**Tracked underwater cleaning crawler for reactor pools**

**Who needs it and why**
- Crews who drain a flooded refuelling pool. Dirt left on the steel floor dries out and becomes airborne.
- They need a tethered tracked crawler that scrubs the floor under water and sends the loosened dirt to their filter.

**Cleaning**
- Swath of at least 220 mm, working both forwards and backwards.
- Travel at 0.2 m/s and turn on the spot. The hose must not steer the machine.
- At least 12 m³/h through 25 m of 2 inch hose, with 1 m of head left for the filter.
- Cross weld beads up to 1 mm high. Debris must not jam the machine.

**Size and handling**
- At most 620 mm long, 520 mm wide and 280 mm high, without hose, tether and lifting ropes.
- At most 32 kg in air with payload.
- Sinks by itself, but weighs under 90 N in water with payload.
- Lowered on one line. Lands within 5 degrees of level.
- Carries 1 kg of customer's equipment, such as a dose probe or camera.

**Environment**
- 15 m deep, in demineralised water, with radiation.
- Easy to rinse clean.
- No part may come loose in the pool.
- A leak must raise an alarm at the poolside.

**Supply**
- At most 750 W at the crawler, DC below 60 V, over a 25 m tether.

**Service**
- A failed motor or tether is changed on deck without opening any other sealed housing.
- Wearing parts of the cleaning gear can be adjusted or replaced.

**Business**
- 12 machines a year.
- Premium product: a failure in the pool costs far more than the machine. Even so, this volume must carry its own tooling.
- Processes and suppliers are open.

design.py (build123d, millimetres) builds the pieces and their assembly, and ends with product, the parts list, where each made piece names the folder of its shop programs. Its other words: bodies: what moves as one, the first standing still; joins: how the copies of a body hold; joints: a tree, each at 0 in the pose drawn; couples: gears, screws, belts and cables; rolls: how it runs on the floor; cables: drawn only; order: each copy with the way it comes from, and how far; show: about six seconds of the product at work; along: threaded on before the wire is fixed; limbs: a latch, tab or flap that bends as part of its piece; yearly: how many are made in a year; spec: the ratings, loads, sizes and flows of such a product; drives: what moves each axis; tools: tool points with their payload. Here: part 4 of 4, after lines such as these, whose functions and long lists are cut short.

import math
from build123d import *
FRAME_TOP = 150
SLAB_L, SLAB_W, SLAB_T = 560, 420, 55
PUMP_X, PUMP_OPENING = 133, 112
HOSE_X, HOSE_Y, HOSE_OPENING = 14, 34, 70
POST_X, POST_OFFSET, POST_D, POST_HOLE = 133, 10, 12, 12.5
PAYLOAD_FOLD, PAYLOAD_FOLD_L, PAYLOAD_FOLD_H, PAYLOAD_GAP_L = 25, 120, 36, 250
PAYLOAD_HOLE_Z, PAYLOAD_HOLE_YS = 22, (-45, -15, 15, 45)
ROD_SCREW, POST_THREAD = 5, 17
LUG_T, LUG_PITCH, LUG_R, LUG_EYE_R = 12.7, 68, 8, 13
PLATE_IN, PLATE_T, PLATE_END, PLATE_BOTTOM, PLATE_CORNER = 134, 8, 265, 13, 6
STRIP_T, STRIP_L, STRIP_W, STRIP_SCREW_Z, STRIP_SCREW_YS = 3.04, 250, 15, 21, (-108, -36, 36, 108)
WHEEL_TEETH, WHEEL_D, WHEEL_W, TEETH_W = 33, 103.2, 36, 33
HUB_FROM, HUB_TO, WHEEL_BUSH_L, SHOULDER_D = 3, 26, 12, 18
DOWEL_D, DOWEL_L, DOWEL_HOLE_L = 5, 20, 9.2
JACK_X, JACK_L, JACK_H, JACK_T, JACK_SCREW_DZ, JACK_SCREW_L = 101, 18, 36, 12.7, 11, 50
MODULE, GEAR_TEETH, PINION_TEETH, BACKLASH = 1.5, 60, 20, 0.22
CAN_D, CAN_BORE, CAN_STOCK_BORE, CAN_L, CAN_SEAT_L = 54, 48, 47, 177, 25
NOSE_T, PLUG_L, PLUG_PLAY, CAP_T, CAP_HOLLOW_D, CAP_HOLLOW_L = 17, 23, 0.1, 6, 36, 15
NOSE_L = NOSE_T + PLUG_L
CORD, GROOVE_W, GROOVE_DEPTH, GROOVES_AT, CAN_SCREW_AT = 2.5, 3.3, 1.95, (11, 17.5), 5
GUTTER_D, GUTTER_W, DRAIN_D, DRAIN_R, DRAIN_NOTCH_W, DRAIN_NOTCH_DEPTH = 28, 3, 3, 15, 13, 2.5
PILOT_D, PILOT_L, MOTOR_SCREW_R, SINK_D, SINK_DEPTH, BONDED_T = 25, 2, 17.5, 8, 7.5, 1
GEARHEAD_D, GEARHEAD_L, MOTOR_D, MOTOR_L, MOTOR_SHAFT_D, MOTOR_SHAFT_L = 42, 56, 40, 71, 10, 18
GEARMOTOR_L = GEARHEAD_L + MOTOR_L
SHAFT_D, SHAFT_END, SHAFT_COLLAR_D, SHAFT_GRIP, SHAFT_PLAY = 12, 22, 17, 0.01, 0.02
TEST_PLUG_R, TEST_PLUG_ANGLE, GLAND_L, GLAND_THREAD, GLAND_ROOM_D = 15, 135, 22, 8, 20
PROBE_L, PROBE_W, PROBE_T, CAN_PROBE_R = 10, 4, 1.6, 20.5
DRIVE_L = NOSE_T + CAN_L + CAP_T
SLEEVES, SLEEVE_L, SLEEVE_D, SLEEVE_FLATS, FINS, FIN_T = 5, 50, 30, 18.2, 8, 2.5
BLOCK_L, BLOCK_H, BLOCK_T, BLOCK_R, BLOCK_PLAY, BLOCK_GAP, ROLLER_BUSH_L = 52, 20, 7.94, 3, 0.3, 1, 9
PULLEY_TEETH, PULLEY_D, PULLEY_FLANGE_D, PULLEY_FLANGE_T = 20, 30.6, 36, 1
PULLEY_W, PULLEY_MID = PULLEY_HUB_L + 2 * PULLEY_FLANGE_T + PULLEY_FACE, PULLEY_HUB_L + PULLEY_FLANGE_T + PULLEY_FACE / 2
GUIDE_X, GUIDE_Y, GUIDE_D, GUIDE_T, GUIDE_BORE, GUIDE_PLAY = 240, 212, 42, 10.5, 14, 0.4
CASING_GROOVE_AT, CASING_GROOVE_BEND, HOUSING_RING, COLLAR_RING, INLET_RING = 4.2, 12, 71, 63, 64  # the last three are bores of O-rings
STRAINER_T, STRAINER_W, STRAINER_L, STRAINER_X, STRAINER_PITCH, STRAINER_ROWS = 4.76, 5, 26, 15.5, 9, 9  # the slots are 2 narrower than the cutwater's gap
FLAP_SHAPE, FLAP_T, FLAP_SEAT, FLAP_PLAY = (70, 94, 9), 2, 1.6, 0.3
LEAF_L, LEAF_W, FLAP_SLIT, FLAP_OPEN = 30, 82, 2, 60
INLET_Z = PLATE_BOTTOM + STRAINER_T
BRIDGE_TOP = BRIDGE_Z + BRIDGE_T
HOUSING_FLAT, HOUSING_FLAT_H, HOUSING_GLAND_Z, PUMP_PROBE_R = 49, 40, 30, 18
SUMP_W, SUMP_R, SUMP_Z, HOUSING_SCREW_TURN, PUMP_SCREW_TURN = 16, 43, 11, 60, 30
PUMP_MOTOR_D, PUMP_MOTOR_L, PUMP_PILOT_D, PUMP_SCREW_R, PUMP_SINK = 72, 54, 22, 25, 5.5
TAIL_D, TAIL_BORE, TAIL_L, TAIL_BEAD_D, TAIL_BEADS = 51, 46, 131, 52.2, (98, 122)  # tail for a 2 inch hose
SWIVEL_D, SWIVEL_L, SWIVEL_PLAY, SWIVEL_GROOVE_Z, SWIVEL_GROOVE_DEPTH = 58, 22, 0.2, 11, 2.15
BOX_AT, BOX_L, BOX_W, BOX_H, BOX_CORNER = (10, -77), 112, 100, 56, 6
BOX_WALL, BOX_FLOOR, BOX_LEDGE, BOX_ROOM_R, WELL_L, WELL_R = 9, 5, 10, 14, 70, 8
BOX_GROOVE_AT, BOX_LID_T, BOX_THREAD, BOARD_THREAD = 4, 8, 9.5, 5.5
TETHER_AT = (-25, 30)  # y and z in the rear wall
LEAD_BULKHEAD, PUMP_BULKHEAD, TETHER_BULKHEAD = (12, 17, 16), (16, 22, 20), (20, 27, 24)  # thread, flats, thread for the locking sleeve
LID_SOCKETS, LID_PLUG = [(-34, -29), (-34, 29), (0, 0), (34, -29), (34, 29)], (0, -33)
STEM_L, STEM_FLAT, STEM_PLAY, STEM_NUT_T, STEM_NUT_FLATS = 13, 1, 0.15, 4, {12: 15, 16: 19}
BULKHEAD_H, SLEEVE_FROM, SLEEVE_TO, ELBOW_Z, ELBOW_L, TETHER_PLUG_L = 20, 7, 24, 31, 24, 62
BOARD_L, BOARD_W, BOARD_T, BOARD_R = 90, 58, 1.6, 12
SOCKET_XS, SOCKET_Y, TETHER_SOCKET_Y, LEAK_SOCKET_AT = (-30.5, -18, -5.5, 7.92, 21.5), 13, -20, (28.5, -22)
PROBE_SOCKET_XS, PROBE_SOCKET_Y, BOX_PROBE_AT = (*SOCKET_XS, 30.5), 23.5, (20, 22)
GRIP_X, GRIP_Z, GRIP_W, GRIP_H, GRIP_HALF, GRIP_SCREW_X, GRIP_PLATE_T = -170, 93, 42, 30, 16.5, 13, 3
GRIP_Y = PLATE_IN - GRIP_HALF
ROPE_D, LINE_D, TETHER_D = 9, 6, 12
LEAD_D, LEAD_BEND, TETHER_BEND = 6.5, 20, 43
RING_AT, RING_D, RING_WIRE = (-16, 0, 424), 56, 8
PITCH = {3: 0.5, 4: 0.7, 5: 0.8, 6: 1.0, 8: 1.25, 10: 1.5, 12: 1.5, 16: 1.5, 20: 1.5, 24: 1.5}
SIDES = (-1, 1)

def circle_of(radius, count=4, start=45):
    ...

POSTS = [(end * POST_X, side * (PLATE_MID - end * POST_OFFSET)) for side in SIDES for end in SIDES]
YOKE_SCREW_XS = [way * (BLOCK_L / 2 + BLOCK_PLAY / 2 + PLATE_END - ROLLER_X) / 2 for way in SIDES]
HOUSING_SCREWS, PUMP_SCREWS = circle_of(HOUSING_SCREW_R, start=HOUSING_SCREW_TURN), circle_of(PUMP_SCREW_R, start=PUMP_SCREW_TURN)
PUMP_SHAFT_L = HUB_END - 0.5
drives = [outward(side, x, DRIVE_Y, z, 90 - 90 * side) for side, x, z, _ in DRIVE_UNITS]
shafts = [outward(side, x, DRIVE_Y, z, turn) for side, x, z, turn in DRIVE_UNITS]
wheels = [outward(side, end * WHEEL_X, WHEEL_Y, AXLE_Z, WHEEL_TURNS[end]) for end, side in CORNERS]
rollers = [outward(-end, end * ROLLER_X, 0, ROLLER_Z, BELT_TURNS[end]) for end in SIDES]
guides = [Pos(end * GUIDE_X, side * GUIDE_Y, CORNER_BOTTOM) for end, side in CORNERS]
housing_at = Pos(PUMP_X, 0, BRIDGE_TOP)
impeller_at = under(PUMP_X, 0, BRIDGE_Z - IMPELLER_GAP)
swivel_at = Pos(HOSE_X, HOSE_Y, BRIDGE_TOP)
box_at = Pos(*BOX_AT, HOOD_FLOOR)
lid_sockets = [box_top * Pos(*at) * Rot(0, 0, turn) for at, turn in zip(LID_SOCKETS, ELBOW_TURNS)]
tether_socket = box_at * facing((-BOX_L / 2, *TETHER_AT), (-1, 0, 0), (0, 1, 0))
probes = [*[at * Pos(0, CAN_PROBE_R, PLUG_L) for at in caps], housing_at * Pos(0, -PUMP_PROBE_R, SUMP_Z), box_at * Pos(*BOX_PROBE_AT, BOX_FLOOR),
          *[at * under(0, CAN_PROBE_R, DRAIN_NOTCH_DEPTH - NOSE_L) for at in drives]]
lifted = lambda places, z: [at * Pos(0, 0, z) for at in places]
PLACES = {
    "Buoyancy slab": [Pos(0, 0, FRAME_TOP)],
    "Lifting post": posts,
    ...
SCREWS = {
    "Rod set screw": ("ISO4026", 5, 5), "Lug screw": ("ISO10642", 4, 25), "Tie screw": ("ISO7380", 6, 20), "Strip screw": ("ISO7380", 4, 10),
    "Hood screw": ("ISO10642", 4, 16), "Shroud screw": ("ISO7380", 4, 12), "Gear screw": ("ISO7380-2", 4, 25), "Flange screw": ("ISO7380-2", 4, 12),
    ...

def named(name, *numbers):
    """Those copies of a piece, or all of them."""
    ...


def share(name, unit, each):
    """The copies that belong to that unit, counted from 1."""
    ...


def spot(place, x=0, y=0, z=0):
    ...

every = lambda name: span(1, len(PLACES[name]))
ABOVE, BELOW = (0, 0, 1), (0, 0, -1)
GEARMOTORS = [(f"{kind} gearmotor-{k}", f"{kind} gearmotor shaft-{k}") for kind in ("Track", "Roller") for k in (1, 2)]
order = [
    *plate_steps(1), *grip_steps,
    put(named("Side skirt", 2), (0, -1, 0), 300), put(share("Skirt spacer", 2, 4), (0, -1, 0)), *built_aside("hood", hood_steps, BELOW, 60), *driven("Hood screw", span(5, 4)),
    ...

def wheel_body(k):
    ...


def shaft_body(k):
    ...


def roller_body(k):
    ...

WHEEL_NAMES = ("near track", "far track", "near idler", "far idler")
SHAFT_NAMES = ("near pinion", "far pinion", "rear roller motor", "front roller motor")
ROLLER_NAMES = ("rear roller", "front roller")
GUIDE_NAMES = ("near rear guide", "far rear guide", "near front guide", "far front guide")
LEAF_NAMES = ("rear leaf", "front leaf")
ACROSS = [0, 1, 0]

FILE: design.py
bodies = {
    "frame": named("Far side plate"),
    **{name: wheel_body(k) for k, name in enumerate(WHEEL_NAMES, 1)},
    **{name: shaft_body(k) for k, name in enumerate(SHAFT_NAMES, 1)},
    **{name: roller_body(k) for k, name in enumerate(ROLLER_NAMES, 1)},
    **{name: named("Guide roller", k) for k, name in enumerate(GUIDE_NAMES, 1)},
    "impeller": [f"{name}-1" for name in ("Impeller", "Impeller key", "Impeller washer", "Impeller screw", "Pump motor shaft", "Face seal seat")],
    "hose swivel": [f"{name}-1" for name in ("Hose tail", "Swivel O-ring", "Hose", "Hose clamp")],
}


def hinge(name, place, axis, **more):
    return {"name": name, "type": "hinge", "on": "frame", "moves": name, "at": spot(place), "axis": list(axis), **more}


joints = [
    *[hinge(name, at, ACROSS) for name, at in zip(WHEEL_NAMES + SHAFT_NAMES + ROLLER_NAMES, lifted(wheels, TEETH_W / 2) + shafts + rollers)],
    *[hinge(name, at, ABOVE) for name, at in zip(GUIDE_NAMES, lifted(guides, GUIDE_T / 2))],
    hinge("impeller", impeller_at, ABOVE),
    hinge("hose swivel", swivel_at * Pos(0, 0, SWIVEL_GROOVE_Z), ABOVE),
]

joins = [
    *[[copy, f"Track wheel-{k}", "press"] for k in every("Track wheel") for copy in share("Wheel bush", k, 2)],
    *[[f"Roller bush-{k}", f"Roller block-{k}", "press"] for k in every("Roller block")],
    *[[f"{name} bearing inner-{k}", f"Output shaft-{k}", "press"] for k in every("Drive nose") for name in ("Nose", "Socket")],
    *[[copy, f"Drive nose-{k}", "press"] for k in every("Drive nose") for copy in share("Lip seal", k, 2)],
    ["Lip seal-9", "Pump housing-1", "press"], ["Face seal head-1", "Pump housing-1", "press"], ["Face seal seat-1", "Pump motor shaft-1", "press"],
    *[[probe, housing, "glue"] for probe, housing in zip(named("Leak probe"), named("Drive cap") + named("Pump housing") + named("Junction box") + named("Drive nose"))],
    *[[copy, f"Roller shroud-{k}", "press"] for k in (1, 2) for copy in share("Strip nut", k, 4) + share("Shroud nut", k, 4)],
    *[[copy, "Suction hood-1", "press"] for copy in named("Hood nut")],
    *[[copy, f"Roller core-{k}", "press"] for k in (1, 2) for copy in share("Roller sleeve", k, SLEEVES)],  # the sleeves are stretched on, by 4%
    ["Hose-1", "Hose tail-1", "press"],  # pushed over the tail's beads by hand; it is the clamp that holds it
    ["Hose clamp-1", "Hose-1", "clamp"],
    *[[f"{'Near' if y < 0 else 'Far'} sling-1", f"Lifting post-{k}", "linked"] for k, (x, y) in enumerate(POSTS, 1)],
    *[[rope, "Bridle ring-1", "linked"] for rope in ("Near sling-1", "Far sling-1", "Float lanyard-1")], ["Float lanyard-1", "Line float-1", "linked"],
    *[["Bridle lashing-1", copy, "tie"] for copy in ("Bridle ring-1", "Near sling-1", "Far sling-1")],
]


# ---- Cables and the lifting line
def cable(d, finish, *points):
    """Points are (x, y, z), or that and the way the cable runs there."""
    spots = [Vector(p[0] if len(p) == 2 else p) for p in points]
    ways = [Vector(p[1]) if len(p) == 2 else (spots[min(k + 1, len(spots) - 1)] - spots[k]).normalized() + (spots[k] - spots[max(k - 1, 0)]).normalized() if 0 < k < len(spots) - 1
            else spots[min(k + 1, len(spots) - 1)] - spots[max(k - 1, 0)] for k, p in enumerate(points)]
    return {"d": d, "finish": finish, "through": [["frame", [round(v, 2) for v in at], [round(v, 3) for v in way.normalized()]] for at, way in zip(spots, ways)]}


def arcs(bend, *corners):
    """A cable's points along straight stretches, with an arc of that radius at each corner."""
    spots = [Vector(at) for at in corners]
    points = [(spots[0], spots[1] - spots[0])]
    for before, here, after in zip(spots, spots[1:], spots[2:]):
        into, out = (here - before).normalized(), (after - here).normalized()
        run = bend * math.tan(math.radians(into.get_angle(out)) / 2)
        points += [(here - into * run, into), (here + out * run, out)]
    return [*points, (spots[-1], spots[-1] - spots[-2])]


def lead(start, socket, *between):
    """From a motor's terminals through its gland to its plug on the box's lid."""
    return cable(LEAD_D, "black rubber", *arcs(LEAD_BEND, *start, *between, *[spot(lid_sockets[socket], x, 0, ELBOW_Z) for x in (ELBOW_L + LEAD_BEND + 1, ELBOW_L)]))


def out_of_can(k):
    return [spot(drives[k - 1], z=-depth) for depth in (NOSE_L + GEARMOTOR_L + 1, DRIVE_L + GLAND_L + LEAD_BEND + 2)]


def wire(d, place, *corners):
    return cable(d, "grey plastic", *arcs(3 * d, *[spot(place, *at) for at in corners]))


PIN_Z, STEM_Z = BOX_LEDGE + BOARD_T + 1, BOX_H + BOX_LID_T - STEM_L
LOOP_ZS, LOOP_ENDS = (44.8, 32.6), [(-41, 33), (-18, -36), (-5.5, -36), (8, -36), (21.5, -22)]


def tail(socket, beside, x, y):
    """From a socket in the lid to its plug on the board, in a loop that lets the lid be stood beside the box."""
    start, far = [(at[0] + beside, at[1] - beside) for at in (LID_SOCKETS[socket], LOOP_ENDS[socket])]
    return wire(2, box_at, (*start, STEM_Z), (*start, LOOP_ZS[0]), *[(*far, z) for z in LOOP_ZS], (x + beside, y, LOOP_ZS[1]), (x + beside, y, PIN_Z))


def tether_core(beside, x, y):
    """From the tether's socket over the plugs' tops, and down into one."""
    return wire(2, box_at, *[(at, TETHER_AT[0] + beside, TETHER_AT[1]) for at in (8 - BOX_L / 2, x - 14)], (x, y, TETHER_AT[1]), (x, y, PIN_Z))


def probe_wire(k):
    """From the probe on a drive's cap to the gland, where it enters its lead's sheath."""
    beside_lead = LEAD_D / 2 + 1 - CAN_PROBE_R
    return wire(1.2, probes[k - 1], (0, -PROBE_W / 2, PROBE_T / 2), (0, -9, PROBE_T / 2), (0, beside_lead, -10), (0, beside_lead, GLAND_THREAD - CAP_T - PLUG_L))


def drain_wire(k):
    """From the probe under a drive's drain, along the bottom of the can, to the one on its cap."""
    return wire(1.2, drives[k - 1], *[(0, (GEARHEAD_D + CAN_STOCK_BORE) / 4, z) for z in (DRAIN_NOTCH_DEPTH - NOSE_L - PROBE_T, PLUG_L + PROBE_T - NOSE_T - CAN_L)])


RING_X, RING_Y, RING_Z = RING_AT
pump_gland = PLACES["Lead gland"][4]
tether_end = spot(tether_socket, z=TETHER_PLUG_L)

# Supplies, drivers and the latching stop button stand at the poolside, out of the radiation; the button drops the contactors of both rails.
# The supplies are isolated and fused, behind a 30 mA RCD and an insulation monitor, and set 4 V high for the drop in 25 m of tether.
#   24 V 25 A rail: two H-bridges for the tracks (1.7 A each, limited to 3.5 A, which is 12 N m) and two for the rollers (4 A each, limited to 7.9 A, 4 N m).
#   48 V 12 A rail: a sensorless three-phase driver for the pump (9.2 A, limited to 10 A, 1.2 N m).
#   24 V 20 mA loop: ten leak probes, two in each drive and one each in pump and box, on one amplifier on the junction board; the controller's alarm input reads it and drops both rails.
# Each driver trips after 2 s at its limit and on its motor's I2t, and shows the trip; time-lag fuses on the board, 2 A for a track and 5 A for a roller, back it up.
# All five drivers share a limit of 750 W at the crawler, with the tether's loss taken off; it cuts the rollers' current first.
# The H-bridges hold the speed by the back EMF, with the resistance of motor and tether taken off. The crawler has no brakes and no encoders.
# Tether, 3 x 2.5 mm2 for the pump, 8 x 0.75 mm2, a screened pair and an aramid braid: through its wet-mate plug, the drivers to J1 and the leak loop to J7.
# Leads, 1 mm2 with a thin pair for the probes, each with a wet-mate plug: J2 and J8 rear roller, J3 and J9 near track, J4 and J10 far track, J5 and J11 pump,
# J6 and J12 front roller; J13 is the box's own probe. No plug fits another kind's socket: a track's has 4 poles, a roller's 6, and the pump's 5 in a larger shell.
# Tracks, rollers and the inner side of the roller belts are open: it runs under water only, and is handled with the supplies locked off.
cables = [
    cable(TETHER_D, "black rubber", (520, 135, 492), (412, 130, 467), (266, 120, 433), (128, 100, 402), (20, 88, 369), (-44, 85, 334), (-95, 86, 296),
          *arcs(TETHER_BEND, (-133, 88, 248), (-153, 90, 192), (GRIP_X, GRIP_Y, 118), (GRIP_X, GRIP_Y, 31), (GRIP_X, *tether_end[1:]), tether_end)),
    lead(out_of_can(3), 0, (-170, -120, 76), (-96, -124, 76)),
    lead(out_of_can(1), 1, (-50, 108, 113)),
    lead(out_of_can(2), 2, (-91, -108, 112)),
    lead([spot(pump_gland, z=z) for z in (PUMP_MOTOR_D / 2 + 0.5 - HOUSING_FLAT, GLAND_L + LEAD_BEND + 15)], 3),
    lead(out_of_can(4), 4, (76, 108, 113)),
    *[tail(k, beside, x, y) for k, x in enumerate(SOCKET_XS) for beside, y in ((-1.25, SOCKET_Y), (1.25, PROBE_SOCKET_Y))],
    *[tether_core(beside, x, y) for beside, x, y in ((3.5, -16, TETHER_SOCKET_Y), (1.2, 0, TETHER_SOCKET_Y), (-1.2, 16, TETHER_SOCKET_Y), (-3.5, *LEAK_SOCKET_AT))],
    *[core(k) for core in (probe_wire, drain_wire) for k in every("Drive cap")],
    wire(1.2, housing_at, (0, -PUMP_PROBE_R - PROBE_W / 2, SUMP_Z + PROBE_T / 2), *[(0, 4 - SUMP_R, z) for z in (SUMP_Z + PROBE_T / 2, HOUSING_GLAND_Z - LEAD_D / 2)]),
    wire(1.2, box_at, (BOX_PROBE_AT[0], BOX_PROBE_AT[1] + PROBE_W / 2, BOX_FLOOR + PROBE_T / 2), *[(BOX_PROBE_AT[0], BOARD_W / 2 + 1, z) for z in (BOX_FLOOR + PROBE_T / 2, 28)],
         *[(PROBE_SOCKET_XS[-1], PROBE_SOCKET_Y, z) for z in (28, PIN_Z)]),
    cable(LINE_D, "#1f62b8 plastic", (12, RING_Y, 918), (3, RING_Y, 688), (-3, RING_Y, 658), (-24, RING_Y + 3, 468), ((RING_X, RING_Y + 3, RING_Z + 16.5), (1, 0, 0)), (-8, RING_Y + 3, 468), (3, RING_Y + 5, 656),
          (8, RING_Y - 4, 664), (0, RING_Y - 7, 668), (-6, RING_Y, 672), (2, RING_Y + 7, 676), (8, RING_Y - 2, 681)),
]

STEEL, ALLOY, SHEET, ACETAL = "stainless steel 316", "aluminium 6061-T6", "aluminium 5052-H32", "acetal (POM)"
BRIGHT, BLACK, GREY = "stainless steel", "black anodised", "anodised aluminium"
MADE = {
    "Buoyancy slab": ("foam", "white paint"), "Lifting post": (STEEL, BRIGHT), "Post washer": (ACETAL, "black plastic"), "Payload bracket": (SHEET, BLACK), "Rod": (STEEL, BRIGHT), "Post lug": (STEEL, BRIGHT),
    "Near side plate": (ALLOY, BLACK), "Far side plate": (ALLOY, BLACK), "Cross tie": (ALLOY, BLACK), "Suction hood": (SHEET, BLACK), "Roller shroud": (SHEET, BLACK),
    "Side skirt": ("rubber EPDM", "black rubber"), "End skirt": ("rubber EPDM", "black rubber"), "Skirt strip": (STEEL, BRIGHT), "Trim weight": (STEEL, BRIGHT),
    "Corner skirt": ("rubber EPDM", "black rubber"), "Skirt yoke": (STEEL, BRIGHT),
    "Track wheel": (ACETAL, "white plastic"), "Wheel flange": (ACETAL, "black plastic"), "Track gear": (ACETAL, "black plastic"), "Pinion": (STEEL, BRIGHT),
    "Pinion guard": (ACETAL, "black plastic"), "Idler axle": (STEEL, BRIGHT), "Idler nut": (STEEL, BRIGHT), "Jack block": (ALLOY, BLACK),
    "Wheel axle": (STEEL, BRIGHT), "Axle cap": (ALLOY, BLACK), "Track slider": ("HDPE", "white plastic"), "Slider bracket": (SHEET, BLACK),
    "Drive nose": (ALLOY, BLACK), "Drive can": (ALLOY, GREY), "Drive cap": (ALLOY, BLACK), "Output shaft": ("stainless steel 420", BRIGHT),
    "Roller core": (STEEL, BRIGHT), "Roller sleeve": ("rubber EPDM", "black rubber"), "Roller block": (ALLOY, BLACK),
    "Corner housing": (ACETAL, "black plastic"), "Guide foot": (STEEL, "blackened steel"), "Guide roller": (ACETAL, "black plastic"), "Guide pin": (STEEL, BRIGHT),
    "Pump casing": (ACETAL, "black plastic"), "Pump bridge": (ALLOY, BLACK), "Pump inlet": (ACETAL, "black plastic"), "Impeller": (ALLOY, GREY),
    "Strainer": (STEEL, BRIGHT), "Inlet flap": ("rubber EPDM", "black rubber"),
    "Pump housing": (ALLOY, BLACK), "Pump lid": (ACETAL, "dark grey plastic"), "Swivel collar": (ACETAL, "black plastic"), "Hose tail": (STEEL, BRIGHT),
    "Junction box": (ALLOY, BLACK), "Box lid": (ALLOY, BLACK), "Junction board": ("FR4", "green"),
}


def thread(male, d, start, end):
    return {"male": male, "d": d, "pitch": PITCH[d], "from": list(start), "to": list(end)}


def bought(name, material, finish, grams=None, threads=None):
    return {"bought": name, "material": material, "finish": finish, **({"grams": grams} if grams else {}), **({"threads": threads} if threads else {})}


def seal(name):
    return bought(name, "rubber EPDM", "black rubber")


def bulkhead_threads(d, flats, body, stem=8):
    return [thread(True, d, (0, 0, 0), (0, 0, -stem)), thread(True, body, (0, 0, SLEEVE_FROM), (0, 0, BULKHEAD_H))]


def sleeve_threads(d, flats, body):
    return [thread(False, body, (0, 0, SLEEVE_FROM), (0, 0, BULKHEAD_H))]


# Catalogue sizes: a 40 x 71 coreless motor of 480 g, good for 0.18 N m, on a two-stage 42 mm planetary gearhead of 360 g, good for 7.5 N m at 80%
TRACK_MOTOR = "coreless brushed DC gear motor 24 V 40 W 3500 rpm, 26:1, 42 mm, keyed 10 mm shaft"
ROLLER_MOTOR = "coreless brushed DC gear motor 24 V 150 W 7000 rpm, 21:1, 42 mm, keyed 10 mm shaft"
PUMP_MOTOR = "brushless motor 48 V 400 W 3500 rpm, 72 mm, with a keyed shaft of hardened stainless steel"
FACE_SEAL = "mechanical shaft seal 15 x 28 with a fixed head and a turning seat, silicon carbide on silicon carbide, EPDM bellows, cup and sleeve"
gearmotor_threads = [thread(False, 4, (*at, 0), (*at, -8)) for at in circle_of(MOTOR_SCREW_R)]
LID_CONNECTORS = {"Lead": ("4 poles, 10 A", LEAD_BULKHEAD, 25, 15), "Roller": ("6 poles, 10 A", LEAD_BULKHEAD, 25, 15), "Pump": ("5 poles, 15 A", PUMP_BULKHEAD, 45, 22)}  # grams of socket and plug
pieces = {
    **{name: {"folder": name.lower().replace(" ", "_"), "material": material, "finish": finish} for name, (material, finish) in MADE.items()},
    **{name: {"bought": f"{kind} M{d}x{length}", "material": STEEL, "finish": BRIGHT} for name, (kind, d, length) in SCREWS.items()},
    **{name: bought(f"flanged button head screw ISO 7380-2, M{d} x {length}, A4", STEEL, BRIGHT, threads=[thread(True, d, (0, 0, 0), (0, 0, -length))])
       for name, (kind, d, length) in SCREWS.items() if kind == "ISO7380-2"},
    "Jack screw": bought(f"socket head cap screw M6 x {JACK_SCREW_L}, threaded to the head, A4", STEEL, BRIGHT, threads=[thread(True, 6, (0, 0, 0), (0, 0, -JACK_SCREW_L))]),
    **{f"{name} bearing {ring}": bought("BEARING 6802", "stainless steel 420", BRIGHT) for name in ("Nose", "Socket") for ring in ("outer", "inner")},
    **{f"{name} bush": bought(f"flanged polymer plain bearing 12 x 14 x {length}, for running under water", ACETAL, "black plastic") for name, length in (("Wheel", WHEEL_BUSH_L), ("Roller", ROLLER_BUSH_L))},
    **{name: bought("CLINCH M4", STEEL, BRIGHT) for name in ("Strip nut", "Shroud nut", "Hood nut")},
    "Axle washer": bought("clamping washer DIN 6340 8.4 x 23 x 4, A4", STEEL, BRIGHT),
    "Collar washer": bought("ISO7089 M6", STEEL, BRIGHT),
    "Corner washer": bought("ISO7089 M5", STEEL, BRIGHT),
    "Skirt spacer": bought("round spacer 4.3 x 8 x 2.5, A4", STEEL, BRIGHT),
    "Gear dowel": bought(f"ISO2338 {DOWEL_D}x{DOWEL_L}", STEEL, BRIGHT),
    "Slider nut": bought("ISO7040 M5", STEEL, BRIGHT),
    "Impeller washer": bought("large washer ISO 7093 4.3 x 12 x 1, A4", STEEL, BRIGHT),
    "Track": bought("endless polyurethane toothed belt 32 T10 930 with tread", "TPU", "black rubber", 190),
    "Roller belt": bought("polyurethane toothed belt 10 AT5 260", "TPU", "black rubber", 9),
    **{f"{name} pulley": bought("toothed pulley AT5, 20 teeth, two flanges, 12 bore with keyway", ALLOY, GREY, threads=[thread(False, 4, (0, SHAFT_D / 2, PULLEY_MID), (0, PULLEY_D / 2, PULLEY_MID))])
       for name in ("Motor", "Roller")},
    "Track gearmotor": bought(TRACK_MOTOR, "steel C45", "steel", 825, gearmotor_threads),
    "Track gearmotor shaft": bought(TRACK_MOTOR, "steel C45", "steel", 15),
    "Roller gearmotor": bought(ROLLER_MOTOR, "steel C45", "steel", 825, gearmotor_threads),
    "Roller gearmotor shaft": bought(ROLLER_MOTOR, "steel C45", "steel", 15),
    "Pump motor": bought(PUMP_MOTOR, "steel C45", "steel", 850, [thread(False, 4, (*at, 0), (*at, 10)) for at in PUMP_SCREWS]),
    "Pump motor shaft": bought(PUMP_MOTOR, "stainless steel 420", BRIGHT, 90, [thread(False, 4, (0, 0, PUMP_SHAFT_L), (0, 0, PUMP_SHAFT_L - 11))]),
    "Key": bought("parallel key DIN 6885 A 4 x 4 x 14, A4", STEEL, BRIGHT),
    "Impeller key": bought("parallel key DIN 6885 A 3 x 3 x 10, A4", STEEL, BRIGHT),
    "Lip seal": seal("radial shaft seal 15 x 24 x 5, pressure type for 5 bar, stainless spring"),
    "Face seal seat": seal(FACE_SEAL), "Face seal head": seal(FACE_SEAL),
    "Leak probe": bought("leak sensor pad 10 x 4 with two leads", "FR4", "green"),
    "Can O-ring": seal("ORING 44x2.5"), "Lid O-ring": seal("ORING 84x2.5"), "Swivel O-ring": seal("ORING 53x2.5"), "Box O-ring": seal("O-ring 110 x 2.5, laid in the box's groove"),
    "Casing O-ring": seal("O-ring 168 x 2.5, laid in the casing's groove"),
    **{f"{name} O-ring": seal(f"ORING {bore}x{CORD}") for name, bore in (("Inlet", INLET_RING), ("Housing", HOUSING_RING), ("Collar", COLLAR_RING))},
    "Bonded seal": bought("bonded sealing washer M4, stainless with an EPDM lip", STEEL, BRIGHT),
    "Pump plug seal": bought("bonded sealing washer M6, stainless with an EPDM lip", STEEL, BRIGHT),
    "Lead gland": bought("cable gland M12 x 1.5, IP68 5 bar", "PA6", "black plastic", 5, [thread(True, 12, (0, 0, 0), (0, 0, -8))]),
    **{f"{kind} socket": bought(f"wet-mate bulkhead socket, {poles}, M{sizes[0]} x 1.5 with a flat, O-ring and tails", STEEL, BRIGHT, grams, bulkhead_threads(*sizes, STEM_L))
       for kind, (poles, sizes, grams, _) in LID_CONNECTORS.items()},
    **{f"{kind} plug": bought(f"wet-mate elbow plug, {poles}, with locking sleeve, moulded onto its lead", "PA6", "black rubber", grams, sleeve_threads(*sizes))
       for kind, (poles, sizes, _, grams) in LID_CONNECTORS.items()},
    **{name: bought(f"panel nut M{d} x 1.5, {STEM_NUT_FLATS[d]} across flats, A4", STEEL, BRIGHT, threads=[thread(False, d, (0, 0, 0), (0, 0, STEM_NUT_T))])
       for name, d in (("Socket nut", LEAD_BULKHEAD[0]), ("Pump socket nut", PUMP_BULKHEAD[0]))},
    "Tether socket": bought("wet-mate bulkhead socket, 13 poles, 10 A, M20 x 1.5 with O-ring and tails", STEEL, BRIGHT, 70, bulkhead_threads(*TETHER_BULKHEAD)),
    "Tether plug": bought("wet-mate plug, 13 poles, 10 A, with locking sleeve, moulded onto the tether", "PA6", "black rubber", 30, sleeve_threads(*TETHER_BULKHEAD)),
    "Tether grip": bought("half of a ribbed cable clamp DIN 3015, group 2, for 12 mm", "PP", "black plastic"),
    "Grip plate": bought("cover plate DIN 3015, group 2, A4", STEEL, BRIGHT),
    "Hose": bought("ribbed polyurethane suction hose, 2 inch bore, with a cuff", "TPU", "#d9dfcf plastic", 430),
    "Hose clamp": bought("worm-drive hose clamp 40-60, A4", STEEL, BRIGHT, 25),
    "Bridle ring": bought("welded round ring 40 x 8, A4", STEEL, "blackened steel"),
    "Float lanyard": bought("braided polypropylene rope 8 mm, 0.5 m, which floats", "PP", "black rope", 15),
    **{name: bought("polyamide rope sling 9 mm, an eye spliced at each end", "PA6", "black rope", 45) for name in ("Near sling", "Far sling")},
    "Bridle lashing": bought("braided polyester cord 3 mm, 1 m", "PET", "black rope"),
    "Line float": bought("grooved net float 52 x 84", "PVC", "white plastic", 30),
}
pieces["Lifting post"]["threads"] = [thread(True, POST_D, (0, 0, POST_THREAD), (0, 0, 0))]
pieces["Post lug"]["threads"] = [thread(False, POST_D, (0, POST_OFFSET, 0), (0, POST_OFFSET, LUG_T))]
pieces["Skirt yoke"]["threads"] = [thread(False, 4, (x, 0, 0), (x, 0, STRIP_T)) for x in YOKE_SCREW_XS]
pieces["Pump test plug"]["finish"] = "blackened steel"

product = {
    "name": "Tracked underwater decontamination crawler",
    "yearly": 12,
    "pieces": pieces,
    "bodies": bodies,
    "joins": joins,
    "joints": joints,
    "couples": [
        *[{"follows": SHAFT_NAMES[k], "drive": WHEEL_NAMES[k], "ratio": -GEAR_TEETH / PINION_TEETH, "between": [f"Pinion-{k + 1}", f"Track gear-{k + 1}"]} for k in (0, 1)],
        *[{"follows": WHEEL_NAMES[k + 2], "drive": WHEEL_NAMES[k], "between": named("Track wheel", k + 3, k + 1), "belt": f"Track-{k + 1}"} for k in (0, 1)],
        *[{"follows": SHAFT_NAMES[k + 2], "drive": ROLLER_NAMES[k], "between": [f"Motor pulley-{k + 1}", f"Roller pulley-{k + 1}"], "belt": f"Roller belt-{k + 1}"} for k in (0, 1)],
    ],
    "drives": [
        *[{"joint": WHEEL_NAMES[k], "by": list(GEARMOTORS[k]), "rated": 6, "peak": 12, "speed": 222, "brake": False} for k in (0, 1)],
        *[{"joint": ROLLER_NAMES[k], "by": list(GEARMOTORS[k + 2]), "rated": 2, "peak": 4, "speed": 1800, "brake": False} for k in (0, 1)],
        {"joint": "impeller", "by": ["Pump motor-1", "Pump motor shaft-1"], "rated": 1.1, "peak": 1.2, "speed": 21000, "brake": False},
    ],
    "limbs": [{"name": name, "of": "Inlet flap-1", "box": [[min(0, end * LEAF_L), -(LEAF_W + FLAP_SLIT) / 2, -1], [max(0, end * LEAF_L), (LEAF_W + FLAP_SLIT) / 2, FLAP_T + 1]],
               "at": [PUMP_X + end * LEAF_L, 0, INLET_Z + FLAP_T], "axis": [0, end, 0], "range": [0, FLAP_OPEN]} for name, end in zip(LEAF_NAMES, SIDES)],
    "rolls": {"along": [1, 0, 0], "wheels": [[name, f"Track wheel-{k}"] for k, name in enumerate(WHEEL_NAMES, 1)], "driven_by": "near track"},
    "tools": [{"on": "Payload bracket-1", "at": [PAYLOAD_FOLD - POST_X, 0, FRAME_TOP + SLAB_T + PAYLOAD_HOLE_Z], "payload_kg": 1}],  # a dose probe or camera; an estimate
    "cables": cables,
    "order": order,
    "show": [
        {"move": {"impeller": 1440, "front roller": 720, "rear roller": -720}, "seconds": 1, "steady": True},
        {"move": {"near track": 400, "far track": 400, "impeller": 5040, "front roller": 2520, "rear roller": -2520, "hose swivel": 30, "near front guide": 360, "near rear guide": 360}, "seconds": 2.5, "steady": True},
        {"move": {"near track": 0, "far track": 0, "impeller": 8640, "front roller": 4320, "rear roller": -4320, "hose swivel": 0, "near front guide": 0, "near rear guide": 0}, "seconds": 2.5, "steady": True},
    ],
    # "volts" is the rail of tracks and rollers; the pump's has 48 V
    "spec": {"grams": 24000, "volts": 24, "watts": 750, "ip": 68,
             "flows": [{"of": "water", "bar": 0.5, "in": [PUMP_X + STRAINER_X, 0, PLATE_BOTTOM + 2], "out": [HOSE_X, HOSE_Y, BRIDGE_TOP + TAIL_L - 2], "bore": STRAINER_W,
                        "open": dict.fromkeys(LEAF_NAMES, FLAP_OPEN), "shut": dict.fromkeys(LEAF_NAMES, 0)}],
             "loads": [{"on": post, "newtons": 150, "way": [-math.copysign(0.4, x), -math.copysign(0.4, y), 0.8]} for post, (x, y) in zip(named("Lifting post"), POSTS)]},
}
